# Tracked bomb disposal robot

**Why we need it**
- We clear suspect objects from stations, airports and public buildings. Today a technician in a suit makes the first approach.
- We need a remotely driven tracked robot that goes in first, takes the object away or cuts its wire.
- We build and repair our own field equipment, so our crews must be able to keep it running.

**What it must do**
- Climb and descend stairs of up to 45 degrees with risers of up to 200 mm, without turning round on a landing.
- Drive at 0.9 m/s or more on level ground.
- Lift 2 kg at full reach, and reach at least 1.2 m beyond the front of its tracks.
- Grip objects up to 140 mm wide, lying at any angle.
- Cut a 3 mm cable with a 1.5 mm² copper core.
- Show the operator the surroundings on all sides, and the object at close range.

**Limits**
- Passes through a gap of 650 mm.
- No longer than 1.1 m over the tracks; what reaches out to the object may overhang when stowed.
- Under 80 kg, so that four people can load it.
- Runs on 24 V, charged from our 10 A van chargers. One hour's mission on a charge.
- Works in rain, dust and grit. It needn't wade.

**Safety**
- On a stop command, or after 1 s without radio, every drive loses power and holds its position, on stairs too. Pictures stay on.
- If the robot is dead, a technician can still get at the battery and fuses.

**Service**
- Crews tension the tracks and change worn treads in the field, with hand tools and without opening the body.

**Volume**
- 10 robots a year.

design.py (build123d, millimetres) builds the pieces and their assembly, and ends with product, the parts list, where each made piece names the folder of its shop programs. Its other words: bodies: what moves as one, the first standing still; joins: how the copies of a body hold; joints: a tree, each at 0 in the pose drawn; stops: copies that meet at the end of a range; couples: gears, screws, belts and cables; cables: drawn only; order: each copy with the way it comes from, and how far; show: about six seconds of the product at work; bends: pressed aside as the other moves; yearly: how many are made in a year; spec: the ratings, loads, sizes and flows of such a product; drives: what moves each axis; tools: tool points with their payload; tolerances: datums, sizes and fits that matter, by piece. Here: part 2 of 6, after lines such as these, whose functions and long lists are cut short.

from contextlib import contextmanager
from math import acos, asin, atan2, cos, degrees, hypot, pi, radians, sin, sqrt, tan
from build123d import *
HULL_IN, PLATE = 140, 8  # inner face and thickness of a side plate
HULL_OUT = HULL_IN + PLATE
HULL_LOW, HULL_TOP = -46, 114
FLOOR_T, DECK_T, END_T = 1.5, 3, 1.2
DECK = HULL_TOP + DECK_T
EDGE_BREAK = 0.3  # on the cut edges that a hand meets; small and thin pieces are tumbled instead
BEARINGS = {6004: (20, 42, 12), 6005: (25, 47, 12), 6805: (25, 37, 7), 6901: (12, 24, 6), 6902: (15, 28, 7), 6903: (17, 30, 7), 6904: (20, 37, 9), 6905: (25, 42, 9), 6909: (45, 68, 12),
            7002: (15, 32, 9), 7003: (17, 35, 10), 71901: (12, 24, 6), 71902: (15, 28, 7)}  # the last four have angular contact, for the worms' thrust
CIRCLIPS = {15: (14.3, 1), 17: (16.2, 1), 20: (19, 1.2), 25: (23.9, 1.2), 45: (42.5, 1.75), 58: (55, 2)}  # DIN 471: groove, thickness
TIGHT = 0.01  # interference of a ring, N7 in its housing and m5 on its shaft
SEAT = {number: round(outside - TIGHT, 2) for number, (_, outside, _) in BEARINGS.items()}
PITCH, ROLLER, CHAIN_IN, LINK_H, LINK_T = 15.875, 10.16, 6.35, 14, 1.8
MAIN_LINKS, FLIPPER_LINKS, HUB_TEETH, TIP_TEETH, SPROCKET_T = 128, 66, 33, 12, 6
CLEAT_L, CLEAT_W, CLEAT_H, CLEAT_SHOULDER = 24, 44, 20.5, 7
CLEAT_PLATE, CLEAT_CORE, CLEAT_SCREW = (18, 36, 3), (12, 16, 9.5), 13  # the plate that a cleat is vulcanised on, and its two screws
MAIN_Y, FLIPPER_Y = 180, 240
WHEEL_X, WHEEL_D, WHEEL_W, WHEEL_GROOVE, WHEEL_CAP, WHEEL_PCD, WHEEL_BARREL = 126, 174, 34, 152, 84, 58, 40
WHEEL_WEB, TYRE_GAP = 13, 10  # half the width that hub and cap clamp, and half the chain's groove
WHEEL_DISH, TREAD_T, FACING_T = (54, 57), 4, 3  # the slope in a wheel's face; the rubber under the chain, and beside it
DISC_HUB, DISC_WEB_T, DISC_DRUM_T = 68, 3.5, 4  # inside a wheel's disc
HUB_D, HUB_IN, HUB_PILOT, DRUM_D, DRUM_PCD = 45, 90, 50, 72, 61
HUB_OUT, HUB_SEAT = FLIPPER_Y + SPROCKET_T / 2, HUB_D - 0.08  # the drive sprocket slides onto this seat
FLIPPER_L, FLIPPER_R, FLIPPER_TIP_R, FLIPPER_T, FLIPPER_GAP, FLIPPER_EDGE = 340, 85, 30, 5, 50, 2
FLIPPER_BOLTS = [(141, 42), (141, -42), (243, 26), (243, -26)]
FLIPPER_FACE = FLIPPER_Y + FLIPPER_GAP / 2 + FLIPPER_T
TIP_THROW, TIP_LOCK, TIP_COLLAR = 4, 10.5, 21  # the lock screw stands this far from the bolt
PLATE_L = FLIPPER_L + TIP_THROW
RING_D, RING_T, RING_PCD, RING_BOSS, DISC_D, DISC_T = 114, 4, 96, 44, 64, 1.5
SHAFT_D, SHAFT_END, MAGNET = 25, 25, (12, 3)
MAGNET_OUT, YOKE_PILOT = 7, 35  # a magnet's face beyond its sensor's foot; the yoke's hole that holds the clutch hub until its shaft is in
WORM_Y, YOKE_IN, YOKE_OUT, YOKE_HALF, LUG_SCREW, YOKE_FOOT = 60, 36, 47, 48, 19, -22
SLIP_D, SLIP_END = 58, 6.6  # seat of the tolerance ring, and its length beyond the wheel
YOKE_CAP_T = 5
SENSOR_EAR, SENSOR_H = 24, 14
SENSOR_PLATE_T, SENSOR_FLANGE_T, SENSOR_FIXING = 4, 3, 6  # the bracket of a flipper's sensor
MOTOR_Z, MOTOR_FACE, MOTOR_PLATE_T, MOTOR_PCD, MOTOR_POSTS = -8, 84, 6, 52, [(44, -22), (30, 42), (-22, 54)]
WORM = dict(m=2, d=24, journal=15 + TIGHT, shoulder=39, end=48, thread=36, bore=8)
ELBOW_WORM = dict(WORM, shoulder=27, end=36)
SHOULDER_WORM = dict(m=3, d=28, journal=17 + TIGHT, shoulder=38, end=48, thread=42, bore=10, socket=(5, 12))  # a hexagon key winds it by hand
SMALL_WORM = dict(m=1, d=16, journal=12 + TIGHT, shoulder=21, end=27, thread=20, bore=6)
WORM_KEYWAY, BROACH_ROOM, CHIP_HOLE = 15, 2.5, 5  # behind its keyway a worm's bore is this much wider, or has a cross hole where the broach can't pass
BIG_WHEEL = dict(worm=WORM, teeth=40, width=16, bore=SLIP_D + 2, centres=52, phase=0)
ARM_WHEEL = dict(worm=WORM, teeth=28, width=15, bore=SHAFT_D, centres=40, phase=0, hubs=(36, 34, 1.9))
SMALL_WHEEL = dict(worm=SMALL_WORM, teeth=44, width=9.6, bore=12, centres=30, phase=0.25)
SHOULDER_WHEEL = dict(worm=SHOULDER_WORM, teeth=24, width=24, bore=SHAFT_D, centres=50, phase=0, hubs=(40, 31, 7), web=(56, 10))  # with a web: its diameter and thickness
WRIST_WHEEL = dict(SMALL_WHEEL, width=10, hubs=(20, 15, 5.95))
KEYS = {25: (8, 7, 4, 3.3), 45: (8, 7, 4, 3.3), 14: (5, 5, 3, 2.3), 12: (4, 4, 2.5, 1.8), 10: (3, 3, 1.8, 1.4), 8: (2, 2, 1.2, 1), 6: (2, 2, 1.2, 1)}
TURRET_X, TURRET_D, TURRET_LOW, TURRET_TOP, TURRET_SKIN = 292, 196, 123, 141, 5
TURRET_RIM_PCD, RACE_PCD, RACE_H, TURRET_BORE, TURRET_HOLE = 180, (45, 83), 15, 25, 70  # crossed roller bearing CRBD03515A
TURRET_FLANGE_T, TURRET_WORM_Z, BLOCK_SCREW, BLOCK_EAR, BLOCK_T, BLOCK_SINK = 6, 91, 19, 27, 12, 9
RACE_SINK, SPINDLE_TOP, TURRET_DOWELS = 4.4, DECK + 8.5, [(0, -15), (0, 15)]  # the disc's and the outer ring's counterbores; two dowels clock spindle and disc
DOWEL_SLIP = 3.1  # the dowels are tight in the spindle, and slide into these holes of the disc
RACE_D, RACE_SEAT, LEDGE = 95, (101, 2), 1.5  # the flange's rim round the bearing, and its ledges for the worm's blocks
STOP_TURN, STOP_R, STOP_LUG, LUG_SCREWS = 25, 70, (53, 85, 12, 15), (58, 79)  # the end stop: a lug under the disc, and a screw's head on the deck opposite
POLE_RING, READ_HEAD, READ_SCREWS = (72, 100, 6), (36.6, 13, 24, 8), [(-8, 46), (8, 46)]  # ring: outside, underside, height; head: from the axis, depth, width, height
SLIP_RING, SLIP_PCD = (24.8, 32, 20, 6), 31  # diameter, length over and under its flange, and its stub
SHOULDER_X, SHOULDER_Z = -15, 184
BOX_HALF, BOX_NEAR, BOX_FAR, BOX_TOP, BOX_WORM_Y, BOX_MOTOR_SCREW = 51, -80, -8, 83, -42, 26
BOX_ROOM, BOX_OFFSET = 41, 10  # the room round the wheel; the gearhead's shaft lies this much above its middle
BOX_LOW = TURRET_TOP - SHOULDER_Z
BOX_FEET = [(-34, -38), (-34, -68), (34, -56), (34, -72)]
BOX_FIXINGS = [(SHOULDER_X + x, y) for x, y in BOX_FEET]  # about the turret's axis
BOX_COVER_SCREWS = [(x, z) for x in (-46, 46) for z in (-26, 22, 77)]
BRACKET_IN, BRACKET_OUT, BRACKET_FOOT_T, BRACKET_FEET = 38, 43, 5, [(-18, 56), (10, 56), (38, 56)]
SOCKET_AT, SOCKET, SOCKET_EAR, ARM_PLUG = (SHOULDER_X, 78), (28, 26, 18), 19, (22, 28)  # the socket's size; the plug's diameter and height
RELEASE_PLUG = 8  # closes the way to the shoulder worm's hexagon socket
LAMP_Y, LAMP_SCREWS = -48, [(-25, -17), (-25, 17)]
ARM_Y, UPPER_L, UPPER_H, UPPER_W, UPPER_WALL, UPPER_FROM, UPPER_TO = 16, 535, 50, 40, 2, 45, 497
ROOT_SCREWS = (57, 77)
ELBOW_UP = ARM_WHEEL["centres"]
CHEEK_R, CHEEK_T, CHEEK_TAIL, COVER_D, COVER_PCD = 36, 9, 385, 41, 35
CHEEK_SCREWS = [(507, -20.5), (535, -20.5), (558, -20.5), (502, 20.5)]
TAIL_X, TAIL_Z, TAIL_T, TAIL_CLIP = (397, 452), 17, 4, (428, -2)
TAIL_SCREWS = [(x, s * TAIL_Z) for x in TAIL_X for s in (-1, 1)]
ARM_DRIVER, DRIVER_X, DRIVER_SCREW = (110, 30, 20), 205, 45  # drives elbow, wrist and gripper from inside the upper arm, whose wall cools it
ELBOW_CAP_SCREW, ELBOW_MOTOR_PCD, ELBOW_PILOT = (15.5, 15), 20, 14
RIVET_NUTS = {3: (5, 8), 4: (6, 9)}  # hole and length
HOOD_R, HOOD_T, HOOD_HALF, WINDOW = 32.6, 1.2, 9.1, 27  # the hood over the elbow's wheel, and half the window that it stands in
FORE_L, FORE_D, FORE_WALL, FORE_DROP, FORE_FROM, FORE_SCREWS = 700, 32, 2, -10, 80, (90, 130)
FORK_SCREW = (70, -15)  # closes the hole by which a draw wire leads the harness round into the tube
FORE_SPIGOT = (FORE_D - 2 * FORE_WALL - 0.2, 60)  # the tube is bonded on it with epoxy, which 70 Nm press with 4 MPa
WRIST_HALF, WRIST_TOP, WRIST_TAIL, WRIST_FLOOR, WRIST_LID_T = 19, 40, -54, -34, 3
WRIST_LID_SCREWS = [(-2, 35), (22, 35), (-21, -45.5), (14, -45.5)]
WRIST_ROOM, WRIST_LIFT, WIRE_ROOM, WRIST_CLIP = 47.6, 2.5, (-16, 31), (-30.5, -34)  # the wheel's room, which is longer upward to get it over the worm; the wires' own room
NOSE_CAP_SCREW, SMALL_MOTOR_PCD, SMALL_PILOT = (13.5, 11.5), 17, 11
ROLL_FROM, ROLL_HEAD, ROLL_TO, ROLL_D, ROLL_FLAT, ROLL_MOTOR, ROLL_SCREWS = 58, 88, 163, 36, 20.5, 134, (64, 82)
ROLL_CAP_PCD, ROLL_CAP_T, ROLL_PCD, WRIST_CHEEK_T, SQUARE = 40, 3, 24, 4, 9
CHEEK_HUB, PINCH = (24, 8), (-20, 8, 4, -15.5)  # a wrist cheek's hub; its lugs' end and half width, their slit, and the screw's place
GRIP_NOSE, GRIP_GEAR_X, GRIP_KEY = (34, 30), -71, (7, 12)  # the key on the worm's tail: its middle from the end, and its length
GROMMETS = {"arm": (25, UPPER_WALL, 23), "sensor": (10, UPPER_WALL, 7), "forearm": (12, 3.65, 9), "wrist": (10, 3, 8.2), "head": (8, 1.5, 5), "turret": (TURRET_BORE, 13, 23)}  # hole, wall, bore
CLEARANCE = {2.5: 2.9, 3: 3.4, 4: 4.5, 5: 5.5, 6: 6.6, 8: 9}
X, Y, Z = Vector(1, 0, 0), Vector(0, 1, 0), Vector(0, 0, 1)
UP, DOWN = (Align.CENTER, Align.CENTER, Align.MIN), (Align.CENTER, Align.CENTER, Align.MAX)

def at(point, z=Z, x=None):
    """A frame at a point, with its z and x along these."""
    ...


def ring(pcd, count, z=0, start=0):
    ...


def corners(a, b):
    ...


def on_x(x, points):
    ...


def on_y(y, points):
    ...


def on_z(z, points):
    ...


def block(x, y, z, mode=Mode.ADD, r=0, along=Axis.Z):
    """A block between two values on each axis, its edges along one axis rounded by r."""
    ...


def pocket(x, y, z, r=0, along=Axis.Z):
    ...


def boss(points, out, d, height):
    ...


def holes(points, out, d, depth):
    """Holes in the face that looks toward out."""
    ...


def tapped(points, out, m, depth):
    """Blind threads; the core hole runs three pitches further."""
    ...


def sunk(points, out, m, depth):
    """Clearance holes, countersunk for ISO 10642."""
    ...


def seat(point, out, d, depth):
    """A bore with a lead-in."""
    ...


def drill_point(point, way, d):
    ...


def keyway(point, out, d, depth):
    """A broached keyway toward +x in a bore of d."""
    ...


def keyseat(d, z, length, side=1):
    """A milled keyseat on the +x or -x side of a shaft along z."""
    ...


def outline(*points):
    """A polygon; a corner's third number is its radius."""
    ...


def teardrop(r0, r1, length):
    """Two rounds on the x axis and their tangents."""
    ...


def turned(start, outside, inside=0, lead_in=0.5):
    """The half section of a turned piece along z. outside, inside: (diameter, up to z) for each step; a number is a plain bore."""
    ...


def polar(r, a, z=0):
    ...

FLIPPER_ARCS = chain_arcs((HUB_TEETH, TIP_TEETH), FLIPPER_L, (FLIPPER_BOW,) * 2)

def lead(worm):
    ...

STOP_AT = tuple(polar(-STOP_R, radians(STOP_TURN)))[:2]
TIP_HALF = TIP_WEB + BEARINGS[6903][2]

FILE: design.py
def make_cleat():
    """x along the chain, y outward from the tabs."""
    half = [(CLEAT_L / 2, 0), (CLEAT_L / 2, CLEAT_SHOULDER), (0.8, CLEAT_H)]
    with BuildPart() as part:
        extrude(outline(*half, *[(-x, y) for x, y in half[::-1]]), CLEAT_W / 2, both=True)
        extrude(Plane.YZ * outline((0, -CLEAT_W / 2), (CLEAT_H, 2.5 - CLEAT_W / 2), (CLEAT_H, CLEAT_W / 2 - 2.5), (0, CLEAT_W / 2)), CLEAT_L, both=True, mode=Mode.INTERSECT)
        for (length, width, height), r in ((CLEAT_PLATE, 3), (CLEAT_CORE, 2)):  # room for its plate, and a core
            pocket((-length / 2, length / 2), (0, height), (-width / 2, width / 2), r, Axis.Y)
        holes([(0, CLEAT_H, s * CLEAT_SCREW) for s in (-1, 1)], Y, 6, CLEAT_H)  # for the screws, so that a worn cleat is changed on the robot
    return part.part


def make_cleat_plate():
    """x along the chain, z outward from the tabs."""
    (length, width, t), (x, y, _) = CLEAT_PLATE, CLEAT_CORE
    with BuildPart() as part:
        block((-length / 2, length / 2), (-width / 2, width / 2), (0, t), r=3)
        pocket((-x / 2, x / 2), (-y / 2, y / 2), (0, t), 2)
        holes([(0, s * CLEAT_SCREW, t) for s in (-1, 1)], Z, CLEARANCE[3], t)
    return part.part


def make_wheel_axle():
    with BuildPart() as part:  # two bearings 6902, DIN 471 groove
        revolve(turned(HULL_IN + 1, [(11.95, HULL_OUT), (28, HULL_OUT + 5), (19, MAIN_Y - 18), (15, MAIN_Y + 8), (14.3, MAIN_Y + 9.1), (15, MAIN_Y + 11)]), Axis.Z)
        tapped([(0, 0, HULL_IN + 1)], -Z, 8, 16)
    return part.part


def make_wheel_hub():
    with BuildPart() as part:
        revolve(turned(-18, [(WHEEL_CAP - 10, -WHEEL_WEB), (WHEEL_BARREL, WHEEL_WEB)], [(SEAT[6902], -11), (24, 1), (SEAT[6902], WHEEL_WEB)]), Axis.Z)
        holes(ring(WHEEL_PCD, 6, -WHEEL_WEB), Z, 5, 5)
    return part.part


def make_wheel_cap():
    with BuildPart() as part:
        revolve(turned(0, [(WHEEL_CAP, 4)], lead_in=1), Axis.Z)
        sunk(ring(WHEEL_PCD, 6, 4), Z, 5, 4)
    return part.part


DRUM_R, LIP_R = WHEEL_GROOVE / 2 - TREAD_T, WHEEL_D / 2 - FACING_T


def make_wheel_disc():
    """Two of these, back to back, are a road wheel's rigid core: their drums carry the chain, and their lips guide it."""
    bore, hub, web, drum, half = WHEEL_BARREL / 2 + 0.1, DISC_HUB / 2, WHEEL_WEB - DISC_WEB_T, DRUM_R - DISC_DRUM_T, WHEEL_W / 2
    with BuildPart() as part:
        revolve(Plane.XZ * outline((bore, 0), (hub, 0), (hub, web), (drum, web), (drum, 0), (DRUM_R, 0), (DRUM_R, TYRE_GAP + FACING_T), (LIP_R, TYRE_GAP + FACING_T), (LIP_R, half),
                                   (WHEEL_DISH[1], half), (WHEEL_DISH[0], WHEEL_WEB), (bore, WHEEL_WEB)), Axis.Z)
        holes(ring(WHEEL_PCD, 6, WHEEL_WEB), Z, CLEARANCE[5], WHEEL_WEB)
    return part.part


def make_tyre_half():
    """The rubber on a disc's drum and lip. Two leave a groove for the chain."""
    r, half, back = WHEEL_D / 2, WHEEL_W / 2, TYRE_GAP + FACING_T
    with BuildPart() as part:
        revolve(Plane.XZ * outline((DRUM_R, 0), (WHEEL_GROOVE / 2, 0), (WHEEL_GROOVE / 2, TYRE_GAP), (r, TYRE_GAP), (r, half, 2.5), (LIP_R, half), (LIP_R, back), (DRUM_R, back)), Axis.Z)
    return part.part


def make_motor_plate():
    with BuildPart() as part:
        extrude(outline((-34, -33, 10), (56, -33, 10), (44, 53, 10), (-34, 68, 10)), MOTOR_PLATE_T, dir=Z)
        holes([(0, 0, MOTOR_PLATE_T)], Z, 40.2, MOTOR_PLATE_T)
        holes(ring(MOTOR_PCD, 4, MOTOR_PLATE_T, 45), Z, CLEARANCE[5], MOTOR_PLATE_T)
        holes(on_z(MOTOR_PLATE_T, MOTOR_POSTS), Z, CLEARANCE[6], MOTOR_PLATE_T)
    return part.part


POST_L = HULL_IN - MOTOR_FACE - MOTOR_PLATE_T


def make_motor_post():
    with BuildPart() as part:
        revolve(turned(0, [(14, POST_L)]), Axis.Z)
        tapped([(0, 0, 0)], -Z, 6, 14)
        tapped([(0, 0, POST_L)], Z, 6, 14)
    return part.part


# ---------------------------------------------------------------- flippers
FLIPPER_FIXINGS = [*FLIPPER_BOLTS, (PLATE_L, 0)]
SPACER_L, SPIGOT_D = (FLIPPER_GAP - SPROCKET_T) / 2, 9
BUSH_D, RECESS = DRUM_D + 5, 3.5
RING_KEY, WHEEL_KEY = (FLIPPER_FACE - 11.5, 25), (WORM_Y + 7, 25)
CLUTCH_SET, RING_SET = WORM_Y + 18, HUB_OUT + 11
SENSOR_FIXINGS = [(s * SENSOR_FIXING, (YOKE_IN + YOKE_OUT) / 2) for s in (-1, 1)]


def plate_recess(hub):
    """On the face toward the chain; it leaves a rim, the hub and a pad at each bolt"""
    with BuildSketch() as sketch:
        add(teardrop(FLIPPER_R - 6, FLIPPER_TIP_R - 6, PLATE_L))
        for centre, r in (((0, 0), hub / 2), ((PLATE_L, 0), FLIPPER_TIP_R - 4), *((p, 16) for p in FLIPPER_BOLTS)):
            with Locations(centre):
                Circle(r, mode=Mode.SUBTRACT)
        fillet([v for v in sketch.vertices() if v.X > FLIPPER_R and abs(v.Y) > 1 and sum(v in e.vertices() and e.geom_type == GeomType.LINE for e in sketch.edges())], 4.5)
    return sketch.sketch


def make_outer_plate():
    with BuildPart() as part:
        extrude(teardrop(FLIPPER_R, FLIPPER_TIP_R, PLATE_L), FLIPPER_T, dir=Z)
        chamfer(part.edges().group_by(Axis.Z)[-1], FLIPPER_EDGE)
        extrude(plate_recess(RING_PCD + 12), RECESS, dir=Z, mode=Mode.SUBTRACT)
        holes([(0, 0, FLIPPER_T)], Z, RING_BOSS + 0.3, FLIPPER_T)
        holes(ring(RING_PCD, 8, FLIPPER_T), Z, 5, FLIPPER_T)
        holes(on_z(FLIPPER_T, FLIPPER_FIXINGS), Z, CLEARANCE[5], FLIPPER_T)
    return part.part


def make_inner_plate():
    with BuildPart() as part:
        extrude(teardrop(FLIPPER_R, FLIPPER_TIP_R, PLATE_L), FLIPPER_T, dir=Z)
        extrude(Pos(0, 0, FLIPPER_T) * plate_recess(BUSH_D + 13), RECESS, dir=-Z, mode=Mode.SUBTRACT)
        seat((0, 0, FLIPPER_T), Z, BUSH_D, FLIPPER_T)
        holes(on_z(FLIPPER_T, FLIPPER_FIXINGS), Z, 5, FLIPPER_T)
        with BuildSketch():  # for the tip axle's lock screw
            SlotArc(Edge.make_circle(TIP_LOCK, Plane((PLATE_L, 0, 0)), 0, 180), CLEARANCE[4])
        extrude(amount=FLIPPER_T, mode=Mode.SUBTRACT)
    return part.part


def make_plate_bush():
    r, bore = BUSH_D / 2, DRUM_D / 2 + 0.15
    with BuildPart() as part:  # its lip snaps out behind the plate
        revolve(Plane.XZ * outline((bore, -1.5), (r - 0.3, -1.5), (r + 0.4, -0.8), (r + 0.4, 0), (r, 0), (r, FLIPPER_T), (r + 3.5, FLIPPER_T), (r + 3.5, FLIPPER_T + 3), (bore, FLIPPER_T + 3)), Axis.Z)
    return part.part


def make_flipper_spacer():
    with BuildPart() as part:  # two spigots meet inside the chain guide, so that the bolt clamps metal only
        revolve(turned(0, [(13, SPACER_L), (SPIGOT_D, FLIPPER_GAP / 2)], CLEARANCE[5], 0.3), Axis.Z)
    return part.part


def make_tip_axle():
    """About the sprocket's axis. A key in its lock screw swings it round the bolt, and both screws then clamp it between the plates."""
    (groove, t), d, half = CIRCLIPS[17], BEARINGS[6903][0], FLIPPER_GAP / 2
    with BuildPart() as part:  # two bearings 6903 lie between its collar and a DIN 471 clip
        revolve(turned(-half, [(TIP_COLLAR, -TIP_HALF), (d, TIP_HALF), (groove, TIP_HALF + t + 0.1), (d - 0.04, half)], lead_in=0.3), Axis.Z)
        holes([(TIP_THROW, 0, half)], Z, CLEARANCE[5], FLIPPER_GAP)
        tapped([(TIP_THROW - TIP_LOCK, 0, -half)], -Z, 4, 9)
    return part.part


def make_chain_guide():
    """The chain's rollers run on its two edges."""
    centre, r, *_ = FLIPPER_ARCS[3]
    edge = lambda x, s: (x, s * (centre.Y + sqrt((r - ROLLER / 2 - 0.3) ** 2 - (x - centre.X) ** 2)))
    with BuildPart() as part:
        with BuildSketch() as plan:
            with BuildLine():
                sides = [ThreePointArc(edge(104, s), edge(200, s), edge(294, s)) for s in (-1, 1)]
                for k in (0, 1):
                    Line(sides[0] @ k, sides[1] @ k)
            make_face()
            fillet(plan.vertices(), 8)
            add(outline((118, -28, 8), (118, 28, 8), (154, 28, 8), (154, 52, 6), (230, 38, 6), (230, 14, 6), (280, 14, 8), (280, -14, 8), (230, -14, 6), (230, -38, 6), (154, -52, 6), (154, -28, 8)), mode=Mode.SUBTRACT)
        extrude(amount=SPROCKET_T, dir=Z)
        holes(on_z(SPROCKET_T, FLIPPER_BOLTS), Z, SPIGOT_D + 0.3, SPROCKET_T)
    return part.part


def make_flipper_shaft():
    end = FLIPPER_FACE + RING_T - DISC_T
    with BuildPart() as part:  # bearings 6904 and 6905, DIN 471 groove; the sensor's magnet sits in its end, so it isn't of steel
        revolve(turned(SHAFT_END, [(20, YOKE_IN - 1.3), (19, YOKE_IN), (20, YOKE_IN + 9), (SHAFT_D - 0.03, HUB_IN), (22, HUB_OUT - 14), (SHAFT_D + TIGHT, end)],
                       [(MAGNET[0], SHAFT_END + MAGNET[1]), (11, end - 160), (14, end)]), Axis.Z)
        with Locations((0, 0, end - 160)):  # the drill's point
            Cone(0, 7, 7 / tan(radians(70)), align=DOWN, mode=Mode.SUBTRACT)
        keyseat(SHAFT_D, *RING_KEY)
        keyseat(SHAFT_D, *WHEEL_KEY)
    return part.part


def make_hub_ring():
    top = FLIPPER_FACE + RING_T
    with BuildPart() as part:
        revolve(turned(HUB_OUT, [(30, HUB_OUT + 1), (RING_BOSS, FLIPPER_FACE), (RING_D, top)], [(SHAFT_D, top - DISC_T), (DISC_D + 0.3, top)]), Axis.Z)
        keyway((0, 0, top), Z, SHAFT_D, top - HUB_OUT)
        sunk(ring(RING_PCD, 8, top), Z, 5, RING_T)
        holes([(0, RING_BOSS / 2, RING_SET)], Y, 6, RING_BOSS / 2)
    return part.part


def make_centre_disc():
    with BuildPart() as part:
        Cylinder(DISC_D / 2, DISC_T, align=UP)
    return part.part


def make_worm_yoke():
    """Holds a flipper shaft's inner bearing 6904, and the worm's two 7002."""
    up, lug = BIG_WHEEL["centres"], WORM_Y - YOKE_IN
    with BuildPart() as part:
        block((-YOKE_HALF, YOKE_HALF), (YOKE_FOOT - 8, up + lug), (YOKE_IN, YOKE_OUT))
        for s in (-1, 1):
            block((s * 34, s * YOKE_HALF), (up - lug, up + lug), (YOKE_IN, WORM_Y + lug))
        pocket((-27, 27), (up - 18, up + 16), (YOKE_IN, YOKE_OUT), 7)
        for s in (-1, 1):
            pocket((s * 23, s * 43), (-14, 23), (YOKE_IN, YOKE_OUT), 7)
        seat((0, 0, YOKE_IN), -Z, SEAT[6904], 9)
        holes([(0, 0, YOKE_OUT)], Z, YOKE_PILOT, 2)
        for s in (-1, 1):
            seat((s * YOKE_HALF, up, WORM_Y), X * s, SEAT[7002], 22)
            tapped([(s * YOKE_HALF, up + y, WORM_Y + z) for y, z in corners(LUG_SCREW, LUG_SCREW)], X * s, 4, 9)
            tapped([(s * YOKE_HALF, YOKE_FOOT, (YOKE_IN + YOKE_OUT) / 2)], X * s, 5, 11)
            holes(on_x(s * YOKE_HALF, SENSOR_FIXINGS), X * s, 3, 6)
    return part.part


def make_sensor_bracket():
    """Carries a flipper's angle sensor, and is screwed to the yoke from the hull's open end"""
    face, end, ear, arm = YOKE_IN - SENSOR_PLATE_T, YOKE_HALF + SENSOR_FLANGE_T, SENSOR_EAR + 5, SENSOR_FIXING + 5
    half = [(end, arm), (22, arm, 12), (3, ear + 2, 4), (-4, ear - 1, 3), (-20, 8, 12)]
    with BuildPart() as part:
        extrude(Pos(0, 0, face) * outline(*half, *[(x, -y, *r) for x, y, *r in half[::-1]]), SENSOR_PLATE_T, dir=Z)
        block((YOKE_HALF, end), (-arm, arm), (YOKE_IN, YOKE_OUT))
        holes([(0, 0, YOKE_IN)], Z, 29, SENSOR_PLATE_T)
        holes([(0, s * SENSOR_EAR, YOKE_IN) for s in (-1, 1)], Z, 3, SENSOR_PLATE_T)
        sunk(on_x(end, SENSOR_FIXINGS), X, 3, SENSOR_FLANGE_T)
    return part.part


def make_yoke_cap():
    with BuildPart() as part:
        block((-24, 24), (-24, 24), (0, YOKE_CAP_T), r=5)
        holes([(0, 0, YOKE_CAP_T)], Z, 25, YOKE_CAP_T)
        holes(on_z(YOKE_CAP_T, corners(LUG_SCREW, LUG_SCREW)), Z, CLEARANCE[4], YOKE_CAP_T)
    return part.part


def make_clutch_hub():
    half = BIG_WHEEL["width"] / 2
    with BuildPart() as part:  # the wheel slips between a collar and a DIN 471 clip
        revolve(turned(YOKE_OUT - 1.7, [(YOKE_PILOT - 0.4, WORM_Y - half - 2), (SLIP_D + 5, WORM_Y - half), (SLIP_D, WORM_Y + half), (SLIP_D - 3, WORM_Y + half + 2.1), (SLIP_D, WORM_Y + half + SLIP_END),
                                           (42, CLUTCH_SET + 5)], SHAFT_D), Axis.Z)
        keyway((0, 0, CLUTCH_SET + 5), Z, SHAFT_D, 45)
        holes([(-21, 0, CLUTCH_SET)], -X, 5, 21)
    return part.part


def make_magnet_holder():
    """Stands a sensor's magnet off the end of a steel shaft, which would short its field"""
    d, height = MAGNET
    with BuildPart() as part:
        revolve(turned(-height, [(d - 0.05, 0), (d + 3, MAGNET_OUT)], [(0, MAGNET_OUT - height), (d + 0.05, MAGNET_OUT)], 0.3), Axis.Z)
    return part.part


# ---------------------------------------------------------------- worm sets
# The wheels are stock throated ones in aluminium bronze, bored and keyed to order. The worms' threads are hardened, and all run in worm gear grease.
# Flank pressure at the rated torque, DIN 3996: shoulder 450, elbow 445, flippers 340, wrist 345, fingers 420 MPa, of 660 that this bronze bears.
def worm_blank(worm, tail=0, stock=0):
    """Along z about the thread's middle; the motor's shaft goes in at -z, or a tail there carries a gear. stock: left on the journals for grinding."""
    m, d, end, bore = worm["m"], worm["d"], worm["end"], worm["bore"]
    neck = d - 2.5 * m - 0.3
    steps = [(worm["journal"] + stock, -worm["shoulder"]), (neck, -worm["thread"] / 2), (d + 2 * m, worm["thread"] / 2), (neck, worm["shoulder"]), (worm["journal"] + stock, end)]
    with BuildPart() as part:
        if tail:
            revolve(turned(-tail, [(bore, 14 - tail), (10, -end), *steps], lead_in=0.3), Axis.Z)
            keyseat(bore, GRIP_KEY[0] - tail, GRIP_KEY[1], -1)
        elif "socket" in worm:
            flats, depth = worm["socket"]
            revolve(turned(-end, steps, [(bore, end - depth), (flats + 0.1, end)], 0.3), Axis.Z)
            drill_point((0, 0, end - depth), Z, bore)
            holes([(neck / 2, 0, WORM_KEYWAY + CHIP_HOLE / 2 - 1 - end)], X, CHIP_HOLE, neck / 2)
        else:
            revolve(turned(-end, steps, [(bore, WORM_KEYWAY - end), (bore + BROACH_ROOM, end)], 0.3), Axis.Z)
            drill_point((0, 0, WORM_KEYWAY - end), -Z, bore + BROACH_ROOM)
    return part.part


def worm_gap(worm):
    """Half the width of the thread's gap at its root, and the root's radius."""
    return lead(worm) / 4 - 1.25 * worm["m"] * tan(radians(20)), worm["d"] / 2 - 1.25 * worm["m"]


def worm_shaft(worm, tail=0):
    """One start, right-handed, with a crest on +x in the middle."""
    (half, root), step, depth = worm_gap(worm), lead(worm), 2.35 * worm["m"]
    wide = half + depth * tan(radians(20))
    section = Plane.XZ * outline((root, -half), (root + depth, -wide), (root + depth, wide), (root, half))
    turn = Solid.sweep(section.face(), Wire([Edge.make_helix(step, step, root)]), is_frenet=True)
    reach = int(worm["thread"] / 2 / step) + 2
    with BuildPart() as part:
        add(worm_blank(worm, tail))
        for k in range(-reach, reach):
            add(Pos(0, 0, (k - 0.5) * step) * turn, mode=Mode.SUBTRACT, clean=False)
        if not tail:
            keyway((0, 0, -worm["end"]), -Z, worm["bore"], WORM_KEYWAY + 1)
        if "socket" in worm:
            with BuildSketch(Plane.XY.offset(worm["end"])):
                RegularPolygon(worm["socket"][0] / 2, 6, major_radius=False)
            extrude(amount=-worm["socket"][1], mode=Mode.SUBTRACT, clean=False)
    return part.part


GRIP_TAIL = -GRIP_GEAR_X


def make_worm():
    return worm_shaft(WORM)


def make_shoulder_worm():
    return worm_shaft(SHOULDER_WORM)


def make_elbow_worm():
    return worm_shaft(ELBOW_WORM)


def make_wrist_worm():
    return worm_shaft(SMALL_WORM)


def make_grip_worm():
    return worm_shaft(SMALL_WORM, GRIP_TAIL)


def wheel_radius(wheel):
    return wheel["teeth"] * lead(wheel["worm"]) / 2 / pi


def wheel_outside(wheel):
    return wheel_radius(wheel) + 1.2 * wheel["worm"]["m"]


def wheel_half(wheel):
    """Half its length over the hubs."""
    return wheel["width"] / 2 + wheel.get("hubs", (0, 0, 0))[2]


def tooth_gap(wheel, z):
    """What the worm's thread sweeps out of the wheel at a height, with a backlash of 0.12 modules."""
    m, r, a, step = wheel["worm"]["m"], wheel["worm"]["d"] / 2, wheel["centres"], lead(wheel["worm"])
    crest = sqrt((r + 1.25 * m) ** 2 - z * z)
    root, tip = a - crest + 0.02 * m, wheel_outside(wheel) + 0.3 * m

    def flank(radius, side):
        reach, swept = acos((a - crest) / radius), []
        for turn in (reach * k / 30 for k in range(-30, 31)):
            gap = a - radius * cos(turn)
            half = step / 4 + 0.06 * m - (hypot(gap, z) - r) * tan(radians(20))
            swept.append(side * turn + (half - side * (radius * sin(turn) - step * atan2(z, gap) / 2 / pi)) / wheel_radius(wheel))
        return polar(radius, side * max(swept), z)

    low, high = ([flank(root + (tip - root) * k, side) for k in (0, 0.15, 0.4, 0.7, 1)] for side in (-1, 1))
    return Face(Wire([Edge.make_spline(low), Edge.make_line(low[-1], high[-1]), Edge.make_spline(high[::-1]), Edge.make_line(high[0], low[0])]))


def worm_wheel(wheel):
    worm, half, end, teeth = wheel["worm"], wheel["width"] / 2, wheel_half(wheel), wheel["teeth"]
    hub, collar, _ = wheel.get("hubs", (0, 0, 0))
    with BuildPart() as gap:
        loft([tooth_gap(wheel, (half + 0.1) * k / 2) for k in range(-2, 3)])
    with BuildPart() as part:
        revolve(turned(-end, [(collar, 1 - end), (hub, -half)] * (end > half) + [(2 * wheel_outside(wheel), half)] + [(hub, end - 1), (collar, end)] * (end > half), wheel["bore"], 0), Axis.Z)
        Torus(wheel["centres"], worm["d"] / 2 - worm["m"], mode=Mode.SUBTRACT)  # the throat
        if "web" in wheel:
            for s in (-1, 1):
                revolve(Plane.XZ * outline(*[(d / 2, s * z) for d, z in ((hub, half), (hub, wheel["web"][1] / 2), (wheel["web"][0], wheel["web"][1] / 2), (wheel["web"][0], half))]), Axis.Z, mode=Mode.SUBTRACT)
        if wheel["bore"] in KEYS:
            keyway((0, 0, end), Z, wheel["bore"], 2 * end)
        add([Rot(0, 0, 360 * (k + wheel["phase"]) / teeth) * gap.part for k in range(teeth)], mode=Mode.SUBTRACT, clean=False)
    return part.part


def make_big_wheel():
    return worm_wheel(BIG_WHEEL)


def make_arm_wheel():
    return worm_wheel(ARM_WHEEL)


def make_shoulder_wheel():
    return worm_wheel(SHOULDER_WHEEL)


def make_wrist_wheel():
    return worm_wheel(WRIST_WHEEL)


def make_small_wheel():
    return worm_wheel(SMALL_WHEEL)


# ---------------------------------------------------------------- turret and shoulder
TURRET_WORM_X, BLOCK_IN = -BIG_WHEEL["centres"], WORM["shoulder"]
BLOCK_FIXINGS = [(TURRET_WORM_X + x, y) for x, y in corners(BLOCK_SCREW, BLOCK_IN + BLOCK_T / 2)]
BLOCK_TOP, BLOCK_LOW = HULL_TOP - TURRET_FLANGE_T - TURRET_WORM_Z, -16.5
SPINDLE_WHEEL = TURRET_WORM_Z - BIG_WHEEL["width"] / 2
SPINDLE_LOW = SPINDLE_WHEEL - SLIP_END
BLOCK_HALF, SPINDLE_SINK = 33, 2
BOX_WORM = (BOX_WORM_Y, SHOULDER_WHEEL["centres"])
CAP_SCREWS = [(y, z - BOX_OFFSET) for y, z in corners(BOX_MOTOR_SCREW, BOX_MOTOR_SCREW)]
BOX_END_SCREWS = [(BOX_WORM[0] + y, BOX_WORM[1] + z) for y, z in CAP_SCREWS]
BOX_WHEEL = (BOX_WORM_Y - wheel_half(SHOULDER_WHEEL), BOX_WORM_Y + wheel_half(SHOULDER_WHEEL))
COVER_RACE = BOX_WHEEL[0] - 3.5  # inner face of the bearing in the cover


def make_turret_flange():
    """Under the deck. It sets the worm's centre distance: its boss centres the bearing, and the blocks lie against its ledges."""
    t, seat_z = TURRET_FLANGE_T, TURRET_FLANGE_T + DECK_T
    with BuildPart() as part:
        Cylinder(TURRET_D / 2 - 2, t, align=UP)
        boss([(0, 0, t)], Z, RACE_SEAT[0], DECK_T + RACE_SEAT[1])
        seat((0, 0, seat_z + RACE_SEAT[1]), Z, RACE_D + 0.02, RACE_SEAT[1])
        holes([(0, 0, seat_z)], Z, TURRET_HOLE, seat_z)
        for s in (-1, 1):
            block((TURRET_WORM_X - 22, TURRET_WORM_X + 22), (s * (BLOCK_IN + BLOCK_T + 0.02), s * (BLOCK_IN + BLOCK_T + 4)), (-LEDGE, 0))
            block((TURRET_WORM_X + BLOCK_HALF, TURRET_WORM_X + BLOCK_HALF + 4), (s * (BLOCK_IN + 2), s * (BLOCK_IN + BLOCK_T - 2)), (-LEDGE, 0))
        holes(ring(RACE_PCD[1], 8, seat_z), Z, 4, seat_z)
        holes(ring(TURRET_RIM_PCD, 16, t), Z, 4, t)
        holes(on_z(t, BLOCK_FIXINGS), Z, 5, t)
        holes(on_z(t, [STOP_AT]), Z, 6, t)
        tapped(on_z(0, READ_SCREWS), -Z, 3, 6)
        holes([polar(69, radians(a), t) for a in (-104, -33, 0, 33, 66, 100, 180)], Z, 31, t)
        holes(on_z(t, BOX_FIXINGS[:2]), Z, 16, t)  # a driver reaches the shoulder box's screws through these three
        holes([(Vector(*BOX_FIXINGS[2], t) + Vector(*BOX_FIXINGS[3], t)) / 2], Z, 31, t)
    return part.part


def make_stop_lug():
    start, end, width, height = STOP_LUG
    with BuildPart() as part:
        block((start, end), (-width / 2, width / 2), (0, height), r=2)
        holes([(x, 0, height) for x in LUG_SCREWS], Z, 5, height)
    return part.part


def make_worm_block():
    """z along the turret's worm, y up; a seat for a bearing 71902."""
    with BuildPart() as part:
        block((-BLOCK_HALF, BLOCK_HALF), (BLOCK_LOW, BLOCK_TOP), (0, BLOCK_T))
        seat((0, 0, 0), -Z, SEAT[71902], 7)
        holes([(0, 0, BLOCK_T)], Z, 24, BLOCK_T)
        holes([(s * BLOCK_EAR, 0, BLOCK_T) for s in (-1, 1)], Z, 4, BLOCK_T)
        holes([(s * BLOCK_SCREW, BLOCK_TOP, BLOCK_T / 2) for s in (-1, 1)], Y, CLEARANCE[5], BLOCK_TOP - BLOCK_LOW)
        holes([(s * BLOCK_SCREW, BLOCK_LOW, BLOCK_T / 2) for s in (-1, 1)], -Y, 9, BLOCK_SINK)
    return part.part


def make_turret_spindle():
    with BuildPart() as part:  # the wheel slips between a shoulder and a DIN 471 clip
        revolve(turned(SPINDLE_LOW, [(SLIP_D, SPINDLE_WHEEL - 2.1), (SLIP_D - 3, SPINDLE_WHEEL), (SLIP_D, SPINDLE_WHEEL + BIG_WHEEL["width"]), (SLIP_D + 6, DECK), (34.96, SPINDLE_TOP)],
                       TURRET_BORE), Axis.Z)
        holes(ring(RACE_PCD[0], 8, DECK), Z, CLEARANCE[4], DECK - SPINDLE_LOW)
        holes(ring(RACE_PCD[0], 8, SPINDLE_LOW), -Z, 8, SPINDLE_SINK)
        tapped(ring(SLIP_PCD, 4, SPINDLE_LOW, 22.5), -Z, 3, 7)
        holes(on_z(SPINDLE_TOP, TURRET_DOWELS), Z, 3, 7)
    return part.part


def make_turret_disc():
    r, skin, pad, bore = TURRET_D / 2, TURRET_TOP - TURRET_SKIN, DECK + RACE_H, TURRET_BORE / 2
    shoulder = lambda points: [(SHOULDER_X + x, y, TURRET_TOP) for x, y in points]
    with BuildPart() as part:
        revolve(Plane.XZ * outline((bore, pad - 5), (17.48, pad - 5), (17.48, pad), (31, pad), (31, skin), (r - 4, skin), (r - 4, TURRET_LOW), (r, TURRET_LOW), (r, TURRET_TOP), (bore, TURRET_TOP)), Axis.Z)
        chamfer(part.edges().filter_by(GeomType.CIRCLE).group_by(SortBy.RADIUS)[-1], EDGE_BREAK)
        holes([(0, 0, TURRET_TOP)], Z, TURRET_BORE + 4, 1)  # for the grommet's flange
        holes(ring(RACE_PCD[0], 8, TURRET_TOP), Z, CLEARANCE[4], TURRET_TOP - pad)
        holes(ring(RACE_PCD[0], 8, TURRET_TOP), Z, 8, RACE_SINK)
        holes(on_z(pad - 5, TURRET_DOWELS), -Z, DOWEL_SLIP, 7)
        holes(on_z(TURRET_TOP, BOX_FIXINGS), Z, CLEARANCE[6], TURRET_SKIN)
        holes([(SOCKET_AT[0] + s * SOCKET_EAR, SOCKET_AT[1], TURRET_TOP) for s in (-1, 1)], Z, 4, TURRET_SKIN)
        holes(shoulder(BRACKET_FEET), Z, 5, TURRET_SKIN)
        holes([polar(x, radians(STOP_TURN), TURRET_TOP) for x in LUG_SCREWS], Z, CLEARANCE[5], TURRET_SKIN)
    return part.part

def box_room(inset=0):
    """The room in the shoulder box, round below the wheel."""
    r, top = BOX_ROOM - inset, BOX_TOP - 6 - inset
    with BuildSketch() as sketch:
        Circle(r)
        add(outline((-r, 0), (r, 0), (r, top, 12.5 - inset), (-r, top, 12.5 - inset)))
    return sketch.sketch


def make_shoulder_box():
    """About the shoulder axis; seats for a bearing 6005 and the worm's two 7003."""
    wall = BOX_WHEEL[1]
    with BuildPart() as part:
        block((-BOX_HALF, BOX_HALF), (BOX_NEAR, BOX_FAR), (BOX_LOW, BOX_TOP))
        extrude(Plane.XZ.offset(-wall) * box_room(), wall - BOX_NEAR, dir=-Y, mode=Mode.SUBTRACT)
        pocket((-BOX_ROOM, BOX_ROOM), (wall, BOX_FAR - 3), (30, BOX_TOP - 6), 12.5, Axis.Y)
        holes([(0, wall, 0)], -Y, SEAT[6005], 12)
        holes([(0, BOX_FAR, 0)], Y, 42, 15)
        for s in (-1, 1):
            seat((s * BOX_HALF, *BOX_WORM), X * s, SEAT[7003], 12)
            holes(on_x(s * BOX_HALF, BOX_END_SCREWS), X * s, 4, 12)
            tapped(on_x(s * BOX_HALF, [(y, z) for y, z in BOX_END_SCREWS if y > wall and z < BOX_WORM[1] - BOX_OFFSET]), X * s, 4, 12)
        tapped(on_y(BOX_NEAR, BOX_COVER_SCREWS), -Y, 3, 7)
        tapped(on_z(BOX_LOW, BOX_FEET), -Z, 6, 11)
        holes([(x, LAMP_Y + y, BOX_TOP) for x, y in LAMP_SCREWS], Z, 4, 6)
    return part.part


def make_shoulder_cover():
    """Its rim fits the box's room, and its boss holds a bearing 6004, so that the wheel lies between two."""
    race = BOX_NEAR - COVER_RACE
    with BuildPart() as part:
        block((-BOX_HALF - 1, BOX_HALF + 1), (BOX_LOW + 1, BOX_TOP), (0, 3), r=2)
        extrude(box_room(0.03), 3, dir=-Z)
        extrude(box_room(4), 3, dir=-Z, mode=Mode.SUBTRACT)
        boss([(0, 0, 0)], -Z, 50, -race)
        seat((0, 0, race), -Z, SEAT[6004], 12)
        holes([(0, 0, race)], -Z, 36, -race)
        holes(on_z(3, BOX_COVER_SCREWS), Z, CLEARANCE[3], 3)
    return part.part


def make_shoulder_cap():
    """About the worm's axis. It closes the bore, bears the thrust, and takes the box's breather. With the plug out and the motor's brake held open,
    two and a half turns of a key in the worm lift a dead robot's arm clear of pack and fuses."""
    depth = BOX_HALF - SHOULDER_WORM["end"]
    with BuildPart() as part:
        block((-33, 33), (-33 - BOX_OFFSET, 33 - BOX_OFFSET), (0, 5), r=3)
        boss([(0, 0, 0)], -Z, 34.9, depth)
        holes([(0, 0, -depth)], -Z, 29, 2)
        with BuildSketch(Plane((0, -BOX_OFFSET / 2, 5))):
            SlotCenterToCenter(BOX_OFFSET, 16, rotation=90)
        extrude(amount=3)
        holes([(0, 0, 8)], Z, RELEASE_PLUG, 6 + depth)
        holes([(0, -BOX_OFFSET, 8)], Z, 6, 6 + depth)
        sunk(on_z(5, CAP_SCREWS), Z, 4, 5)
    return part.part


def make_shoulder_bracket():
    with BuildPart() as part:  # carries the angle sensor
        extrude(Plane.XZ.offset(-BRACKET_IN) * outline((-30, BOX_LOW), (48, BOX_LOW), (48, 42, 8), (-30, 42, 28)), BRACKET_OUT - BRACKET_IN, dir=Y)
        block((-30, 48), (BRACKET_OUT, BRACKET_OUT + 21), (BOX_LOW, BOX_LOW + BRACKET_FOOT_T))
        holes([(0, BRACKET_OUT, 0)], Y, 27, BRACKET_OUT - BRACKET_IN)
        holes([(0, BRACKET_OUT, s * SENSOR_EAR) for s in (-1, 1)], Y, 3, BRACKET_OUT - BRACKET_IN)
        holes(on_z(BOX_LOW + BRACKET_FOOT_T, BRACKET_FEET), Z, CLEARANCE[5], BRACKET_FOOT_T)
    return part.part


ARM_SIDES = (ARM_Y - UPPER_W / 2, ARM_Y + UPPER_W / 2)
LONG_KEY, SHOULDER_END = 36, BRACKET_OUT


def make_shoulder_shaft():
    with BuildPart() as part:  # bearings 6004 and 6005, two DIN 471 grooves, a pocket for the magnet's holder
        revolve(turned(COVER_RACE - 12, [(20 + TIGHT, COVER_RACE), (SHAFT_D - 0.02, BOX_WHEEL[0] - 1.3), (23.9, BOX_WHEEL[0]), (SHAFT_D - 0.02, BOX_WHEEL[1]), (SHAFT_D + TIGHT, BOX_WHEEL[1] + 12),
                                         (31, ARM_SIDES[0]), (SHAFT_D - 0.02, ARM_SIDES[1]), (23.9, ARM_SIDES[1] + 1.3), (SHAFT_D - 0.02, SHOULDER_END)],
                       [(11, SHOULDER_END - MAGNET[1]), (MAGNET[0], SHOULDER_END)]), Axis.Z)
        for y in (BOX_WORM_Y, ARM_Y):
            keyseat(SHAFT_D, y, LONG_KEY)
    return part.part


# ---------------------------------------------------------------- arm
SPIGOT = (UPPER_W / 2 - UPPER_WALL - 0.1, UPPER_H / 2 - UPPER_WALL - 0.1)
ELBOW_END = UPPER_L + ELBOW_WORM["end"]
ELBOW_MOTOR = UPPER_L - ELBOW_WORM["end"] - 8
UPPER_LEADS = {"in": (112, -UPPER_W / 2, 0), "out": (330, -UPPER_W / 2, 0), "under": (392, 0, -UPPER_H / 2)}
SWITCH_SCREWS, DRIVER_FIXINGS = [(332, 0), (352, 0)], [(DRIVER_X + s * DRIVER_SCREW, 0, -UPPER_H / 2) for s in (-1, 1)]
FORE_TO = FORE_L + WRIST_FLOOR
FORE_OUT = FORE_L - 122  # where the harness leaves the forearm, just behind the wrist's motor


def make_arm_root():
    half = UPPER_H / 2
    with BuildPart() as part:
        block((0, UPPER_FROM), (-UPPER_W / 2, UPPER_W / 2), (-half, half))
        boss([(0, -UPPER_W / 2, 0)], Y, UPPER_H, UPPER_W)
        block((UPPER_FROM, UPPER_FROM + 40), (-SPIGOT[0], SPIGOT[0]), (-SPIGOT[1], SPIGOT[1]), r=3, along=Axis.X)
        seat((0, UPPER_W / 2, 0), Y, SHAFT_D, UPPER_W)
        keyway((0, UPPER_W / 2, 0), Y, SHAFT_D, UPPER_W)
        pocket((UPPER_FROM - 22, UPPER_FROM + 40), (-15, 15), (-16, 16), 8.5, Axis.X)
        for s in (-1, 1):
            holes([(x, 0, s * SPIGOT[1]) for x in ROOT_SCREWS], Z * s, 5, 12)
    return part.part


def make_upper_arm_tube():
    w, h = UPPER_W / 2, UPPER_H / 2
    with BuildPart() as part:
        block((UPPER_FROM, UPPER_TO), (-w, w), (-h, h))
        pocket((UPPER_FROM, UPPER_TO), (UPPER_WALL - w, w - UPPER_WALL), (UPPER_WALL - h, h - UPPER_WALL))
        for s in (-1, 1):
            holes([(x, 0, s * h) for x in ROOT_SCREWS], Z * s, CLEARANCE[5], UPPER_WALL)
            holes(on_y(s * w, TAIL_SCREWS), Y * s, RIVET_NUTS[4][0], UPPER_WALL)
        holes([UPPER_LEADS["in"]], -Y, 16.2, UPPER_WALL)
        holes([UPPER_LEADS["out"]], -Y, GROMMETS["arm"][0], UPPER_WALL)
        sunk(DRIVER_FIXINGS, -Z, 3, UPPER_WALL)
        holes([UPPER_LEADS["under"]], -Z, GROMMETS["sensor"][0], UPPER_WALL)
        holes(on_z(h, SWITCH_SCREWS), Z, RIVET_NUTS[3][0], UPPER_WALL)
    return part.part


def make_elbow_block():
    """Holds the elbow's gearmotor, and its worm in two bearings 7002."""
    w, h, inner = UPPER_W / 2, UPPER_H / 2, UPPER_L - ELBOW_WORM["end"]
    with BuildPart() as part:
        block((UPPER_TO, ELBOW_END), (-w, w), (-h, h))
        pocket((UPPER_TO + 8, ELBOW_END), (-w, w), (19, h))
        block((UPPER_TO - 30, UPPER_TO), (-SPIGOT[0], SPIGOT[0]), (-SPIGOT[1], SPIGOT[1]), r=3, along=Axis.X)
        seat((ELBOW_END, 0, 0), X, SEAT[7002], ELBOW_END - inner)
        holes([(inner, 0, 0)], X, 27, 3.5)
        holes([(UPPER_TO - 30, 0, 0)], -X, 32.4, ELBOW_MOTOR - UPPER_TO + 30)
        holes([(inner, 0, 0)], X, ELBOW_PILOT, 8)
        holes(on_x(inner, ring(ELBOW_MOTOR_PCD, 4, 0, 45)), X, CLEARANCE[3], 8)
        pocket((UPPER_L - WINDOW, UPPER_L + WINDOW), (-HOOD_HALF - 0.15, HOOD_HALF + 0.15), (8, h), 4.5)
        tapped(on_x(ELBOW_END, corners(*ELBOW_CAP_SCREW)), X, 3, 6)
        for s in (-1, 1):
            tapped(on_y(s * w, CHEEK_SCREWS), Y * s, 4, 8)
    return part.part


def make_elbow_cap():
    with BuildPart() as part:
        block((-UPPER_W / 2, UPPER_W / 2), (-19, 19), (0, 3), r=3)
        holes([(0, 0, 3)], Z, 23, 3)
        holes(on_z(3, corners(*ELBOW_CAP_SCREW)), Z, CLEARANCE[3], 3)
    return part.part


def make_hood_half():
    """Two of these close round the elbow's wheel and stand in the block's window, to keep grease in and rain and sand out"""
    low, high, x = 15 - ELBOW_UP, 21 - ELBOW_UP, WINDOW - 0.15
    with BuildPart() as part:
        Cylinder(HOOD_R, HOOD_HALF, align=UP)
        pocket((-HOOD_R, HOOD_R), (-HOOD_R, high - 1), (0, HOOD_HALF))
        block((-x, x), (low, high), (-HOOD_HALF, HOOD_HALF), r=4.4, along=Axis.Y)
        Cylinder(HOOD_R - HOOD_T, 2 * (HOOD_HALF - HOOD_T), mode=Mode.SUBTRACT)
        pocket((HOOD_T - x, x - HOOD_T), (low, high - HOOD_T), (HOOD_T - HOOD_HALF, HOOD_HALF - HOOD_T), 4.4 - HOOD_T, Axis.Y)
        holes([(0, 0, HOOD_HALF)], Z, ARM_WHEEL["hubs"][0] + 0.6, HOOD_T)
        split(bisect_by=Plane.XY)
    return part.part


def elbow_cheek(s):
    """On the side s of the upper arm; its tail ties the block to the tube. A seat for a bearing 6902."""
    h, face, out = UPPER_H / 2, s * UPPER_W / 2, s * (UPPER_W / 2 + CHEEK_T)
    near, far, top = UPPER_TO - 2, UPPER_L + CHEEK_R + 4, ELBOW_UP + CHEEK_R
    about = lambda points: [(UPPER_L + p[0], out, ELBOW_UP + p[1]) for p in points]
    with BuildPart() as part:
        extrude(Plane.XZ.offset(-face) * outline((near, -h - 2), (far, -h - 2, 14), (far, top, CHEEK_R), (near, top, CHEEK_R)), CHEEK_T, dir=Y * s)
        tail = outline((CHEEK_TAIL, -h), (near - 20, -h), (near, -h - 2), (near + 5, -h - 2), (near + 5, h + 12), (near, h + 12), (near, h, 8.5), (CHEEK_TAIL, h))
        extrude(Plane.XZ.offset(-face) * tail, TAIL_T, dir=Y * s)
        seat(about([(0, 0)])[0], Y * s, SEAT[6902], 7)
        holes(about([(0, 0)]), Y * s, 24, CHEEK_T)
        holes(about(ring(COVER_PCD, 6) if s > 0 else [(-SENSOR_EAR, 0), (SENSOR_EAR, 0)]), Y * s, 3, CHEEK_T)
        sunk(on_y(out, CHEEK_SCREWS), Y * s, 4, CHEEK_T)
        sunk(on_y(face + s * TAIL_T, TAIL_SCREWS), Y * s, 4, TAIL_T)
        if s < 0:
            holes(on_y(face - TAIL_T, [TAIL_CLIP]), -Y, 3, TAIL_T)
    return part.part


def make_near_cheek():
    return elbow_cheek(1)


def make_far_cheek():
    return elbow_cheek(-1)


def make_elbow_cover():
    with BuildPart() as part:
        revolve(turned(0, [(COVER_D + 1, 3), (16, 5)], [(23, 1), (0, 5)]), Axis.Z)
        holes(ring(COVER_PCD, 6, 3), Z, CLEARANCE[3], 3)
    return part.part


ELBOW_RACE = UPPER_W / 2 + 2  # inner face of the elbow's bearings


def make_elbow_shaft():
    w, end = UPPER_W / 2 - 0.5, ELBOW_RACE + 7
    with BuildPart() as part:
        revolve(turned(-end, [(15 + TIGHT, -ELBOW_RACE), (19, -w), (SHAFT_D - 0.02, w), (19, ELBOW_RACE), (15 + TIGHT, end)], [(0, end - MAGNET[1]), (MAGNET[0], end)]), Axis.Z)
        keyseat(SHAFT_D, 0, LONG_KEY)
    return part.part


def make_elbow_fork():
    w, slot = UPPER_W / 2 - 0.3, wheel_half(ARM_WHEEL) + 0.1
    with BuildPart() as part:
        extrude(Plane.XZ * outline((0, -20), (36, -18.8), (FORE_FROM, FORE_DROP - 18), (FORE_FROM, 20), (0, 20)), w, both=True)
        boss([(0, -w, 0)], Y, 40, 2 * w)
        boss([(FORE_FROM, 0, FORE_DROP)], X, *FORE_SPIGOT)
        pocket((-30, 38), (-slot, slot), (-30, 30), 6.5)
        seat((0, w, 0), Y, SHAFT_D, 2 * w)
        keyway((0, w, 0), Y, SHAFT_D, 2 * w)
        holes([(FORE_FROM + FORE_SPIGOT[1], 0, FORE_DROP)], X, 16, FORE_SPIGOT[1] + 31)
        holes([(61, w, FORE_DROP)], Y, 15, w)  # the harness enters here, by a flared mouth
        holes(on_y(-w, [FORK_SCREW]), -Y, 4, w)
        with Locations(at((61, w, FORE_DROP), Y)):
            Cone(7.5, 9.5, 2, align=DOWN, mode=Mode.SUBTRACT)
        for s in (-1, 1):
            holes([(x, 0, FORE_DROP + s * FORE_D / 2) for x in FORE_SCREWS], Z * s, 4, 10)
    return part.part


def make_forearm_tube():
    with BuildPart() as part:
        boss([(FORE_FROM, 0, 0)], X, FORE_D, FORE_TO - FORE_FROM)
        holes([(FORE_TO, 0, 0)], X, FORE_D - 2 * FORE_WALL, FORE_TO - FORE_FROM)
        for s in (-1, 1):
            holes([(x, 0, s * FORE_D / 2) for x in FORE_SCREWS], Z * s, CLEARANCE[4], 4)
            holes([(FORE_L + WRIST_SET, s * FORE_D / 2, 0)], Y * s, 3.1, 4)
        holes([(FORE_OUT, 0, FORE_D / 2)], Z, GROMMETS["forearm"][0], 5)
    return part.part


# ---------------------------------------------------------------- wrist
WRIST_WORM, WRIST_END, WRIST_FACE, WRIST_RACE = -SMALL_WHEEL["centres"], SMALL_WORM["end"], WRIST_HALF - WRIST_LID_T, 11
WRIST_LOW, WRIST_PLUG = WRIST_WORM - WRIST_HALF, (0, WIRE_ROOM[1])
WRIST_SET, WRIST_KEY = WRIST_TAIL + 10, 20  # two set screws peg the forearm's tube, and a third takes up its play


def make_wrist_block():
    """About the wrist's pitch axis; a socket for the forearm, and seats for a bearing 6901 and the worm's two 71901."""
    with BuildPart() as part:
        block((-WRIST_END, WRIST_END), (-WRIST_FACE, WRIST_HALF), (WRIST_LOW, WRIST_TOP))
        block((WRIST_TAIL, -WRIST_END), (-WRIST_HALF, WRIST_HALF), (WRIST_LOW, WRIST_WORM + WRIST_HALF))
        with BuildSketch(Plane.XZ.offset(WRIST_FACE)):
            with Locations((0, WRIST_LIFT / 2)):
                SlotCenterToCenter(WRIST_LIFT, WRIST_ROOM, rotation=90)
        extrude(amount=-WRIST_FACE - WRIST_RACE, mode=Mode.SUBTRACT)
        holes([(0, WRIST_RACE, 0)], -Y, SEAT[6901], 6)
        holes([(0, WRIST_RACE, 0)], -Y, 18, 8)
        holes(on_y(-WRIST_FACE, [WIRE_ROOM]), -Y, 14, WRIST_FACE + WRIST_HALF - GROMMETS["wrist"][1])  # the plug's wires never meet the gears
        holes(on_y(WRIST_HALF, [WIRE_ROOM]), Y, GROMMETS["wrist"][0], GROMMETS["wrist"][1])
        tapped(on_y(WRIST_HALF, [WRIST_CLIP]), Y, 3, 5)
        seat((WRIST_END, 0, WRIST_WORM), X, SEAT[71901], 2 * WRIST_END)
        holes([(-WRIST_END, 0, WRIST_WORM)], X, 22, 3)
        seat((WRIST_TAIL, 0, WRIST_WORM), -X, FORE_D + 0.1, WRIST_FLOOR - WRIST_TAIL)
        holes([(-WRIST_END, 0, WRIST_WORM)], X, SMALL_PILOT, 7)
        holes([(-WRIST_END, y, WRIST_WORM + z) for y, z, _ in ring(SMALL_MOTOR_PCD, 4, 0, 45)], X, CLEARANCE[2.5], 7)
        tapped([(WRIST_END, y, WRIST_WORM + z) for y, z in corners(*NOSE_CAP_SCREW)], X, 3, 4.5)
        tapped(on_y(-WRIST_FACE, WRIST_LID_SCREWS), -Y, 3, 6)
        holes([(-WRIST_END, *WRIST_PLUG)], -X, 12, WRIST_END + WIRE_ROOM[0])
        for out in (Y, -Y, -Z):
            holes([Vector(WRIST_SET, 0, WRIST_WORM) + out * WRIST_HALF], out, 3, 5)
    return part.part


def make_wrist_lid():
    with BuildPart() as part:
        block((-WRIST_END, WRIST_END), (-WRIST_HALF, -WRIST_FACE), (WRIST_LOW, WRIST_TOP))
        boss([(0, -WRIST_FACE, 0)], Y, 30, WRIST_FACE - WRIST_RACE)
        seat((0, -WRIST_RACE, 0), Y, SEAT[6901], 6)
        holes([(0, -WRIST_HALF, 0)], -Y, 18, 3)
        sunk(on_y(-WRIST_HALF, WRIST_LID_SCREWS), -Y, 3, WRIST_LID_T)
    return part.part


def make_worm_cap():
    with BuildPart() as part:
        block((-GRIP_NOSE[0] / 2, GRIP_NOSE[0] / 2), (-GRIP_NOSE[1] / 2, GRIP_NOSE[1] / 2), (0, 3), r=2)
        holes([(0, 0, 3)], Z, 18, 3)
        holes(on_z(3, corners(*NOSE_CAP_SCREW)), Z, CLEARANCE[3], 3)
    return part.part


def make_wrist_shaft():
    length = CHEEK_HUB[1]
    end = ROLL_FLAT + length
    with BuildPart() as part:  # the cheeks are clamped on its square ends
        revolve(turned(-end, [(12 + TIGHT, end)], lead_in=0.3), Axis.Z)
        keyseat(12, 0, WRIST_KEY)
        for s in (-1, 1):
            for a in range(0, 360, 90):
                with Locations(Pos(0, 0, s * (end - length / 2)) * Rot(0, 0, a) * Pos(SQUARE / 2 + 2, 0, 0)):
                    Box(4, 14, length, mode=Mode.SUBTRACT)
    return part.part


def make_wrist_cheek():
    """A screw across the slit draws its broached square tight on the shaft."""
    (d, length), (end, half, slit, screw) = CHEEK_HUB, PINCH
    with BuildPart() as part:
        extrude(teardrop(d / 2, 10, ROLL_HEAD - 8), WRIST_CHEEK_T, dir=Z)
        with BuildSketch() as hub:
            Circle(d / 2)
            add(outline((0, half), (end, half), (end, -half), (0, -half)))
            fillet([v for v in hub.vertices() if end < v.X < 0], 5)
        extrude(amount=length)
        pocket((-SQUARE / 2, SQUARE / 2), (-SQUARE / 2, SQUARE / 2), (0, length))
        pocket((end, 0), (-slit / 2, slit / 2), (0, length))
        holes([(x, 0, WRIST_CHEEK_T) for x in ROLL_SCREWS], Z, CLEARANCE[5], WRIST_CHEEK_T)
        holes([(screw, half + 1, length / 2)], Y, CLEARANCE[4], half + 1)
        holes([(screw, -half - 1, length / 2)], -Y, 4, half + 1)
    return part.part


ROLL_HEAD_D, ROLL_PLUG, PLUG_TURN, ROLL_VENT = 46, 66, radians(30), 116
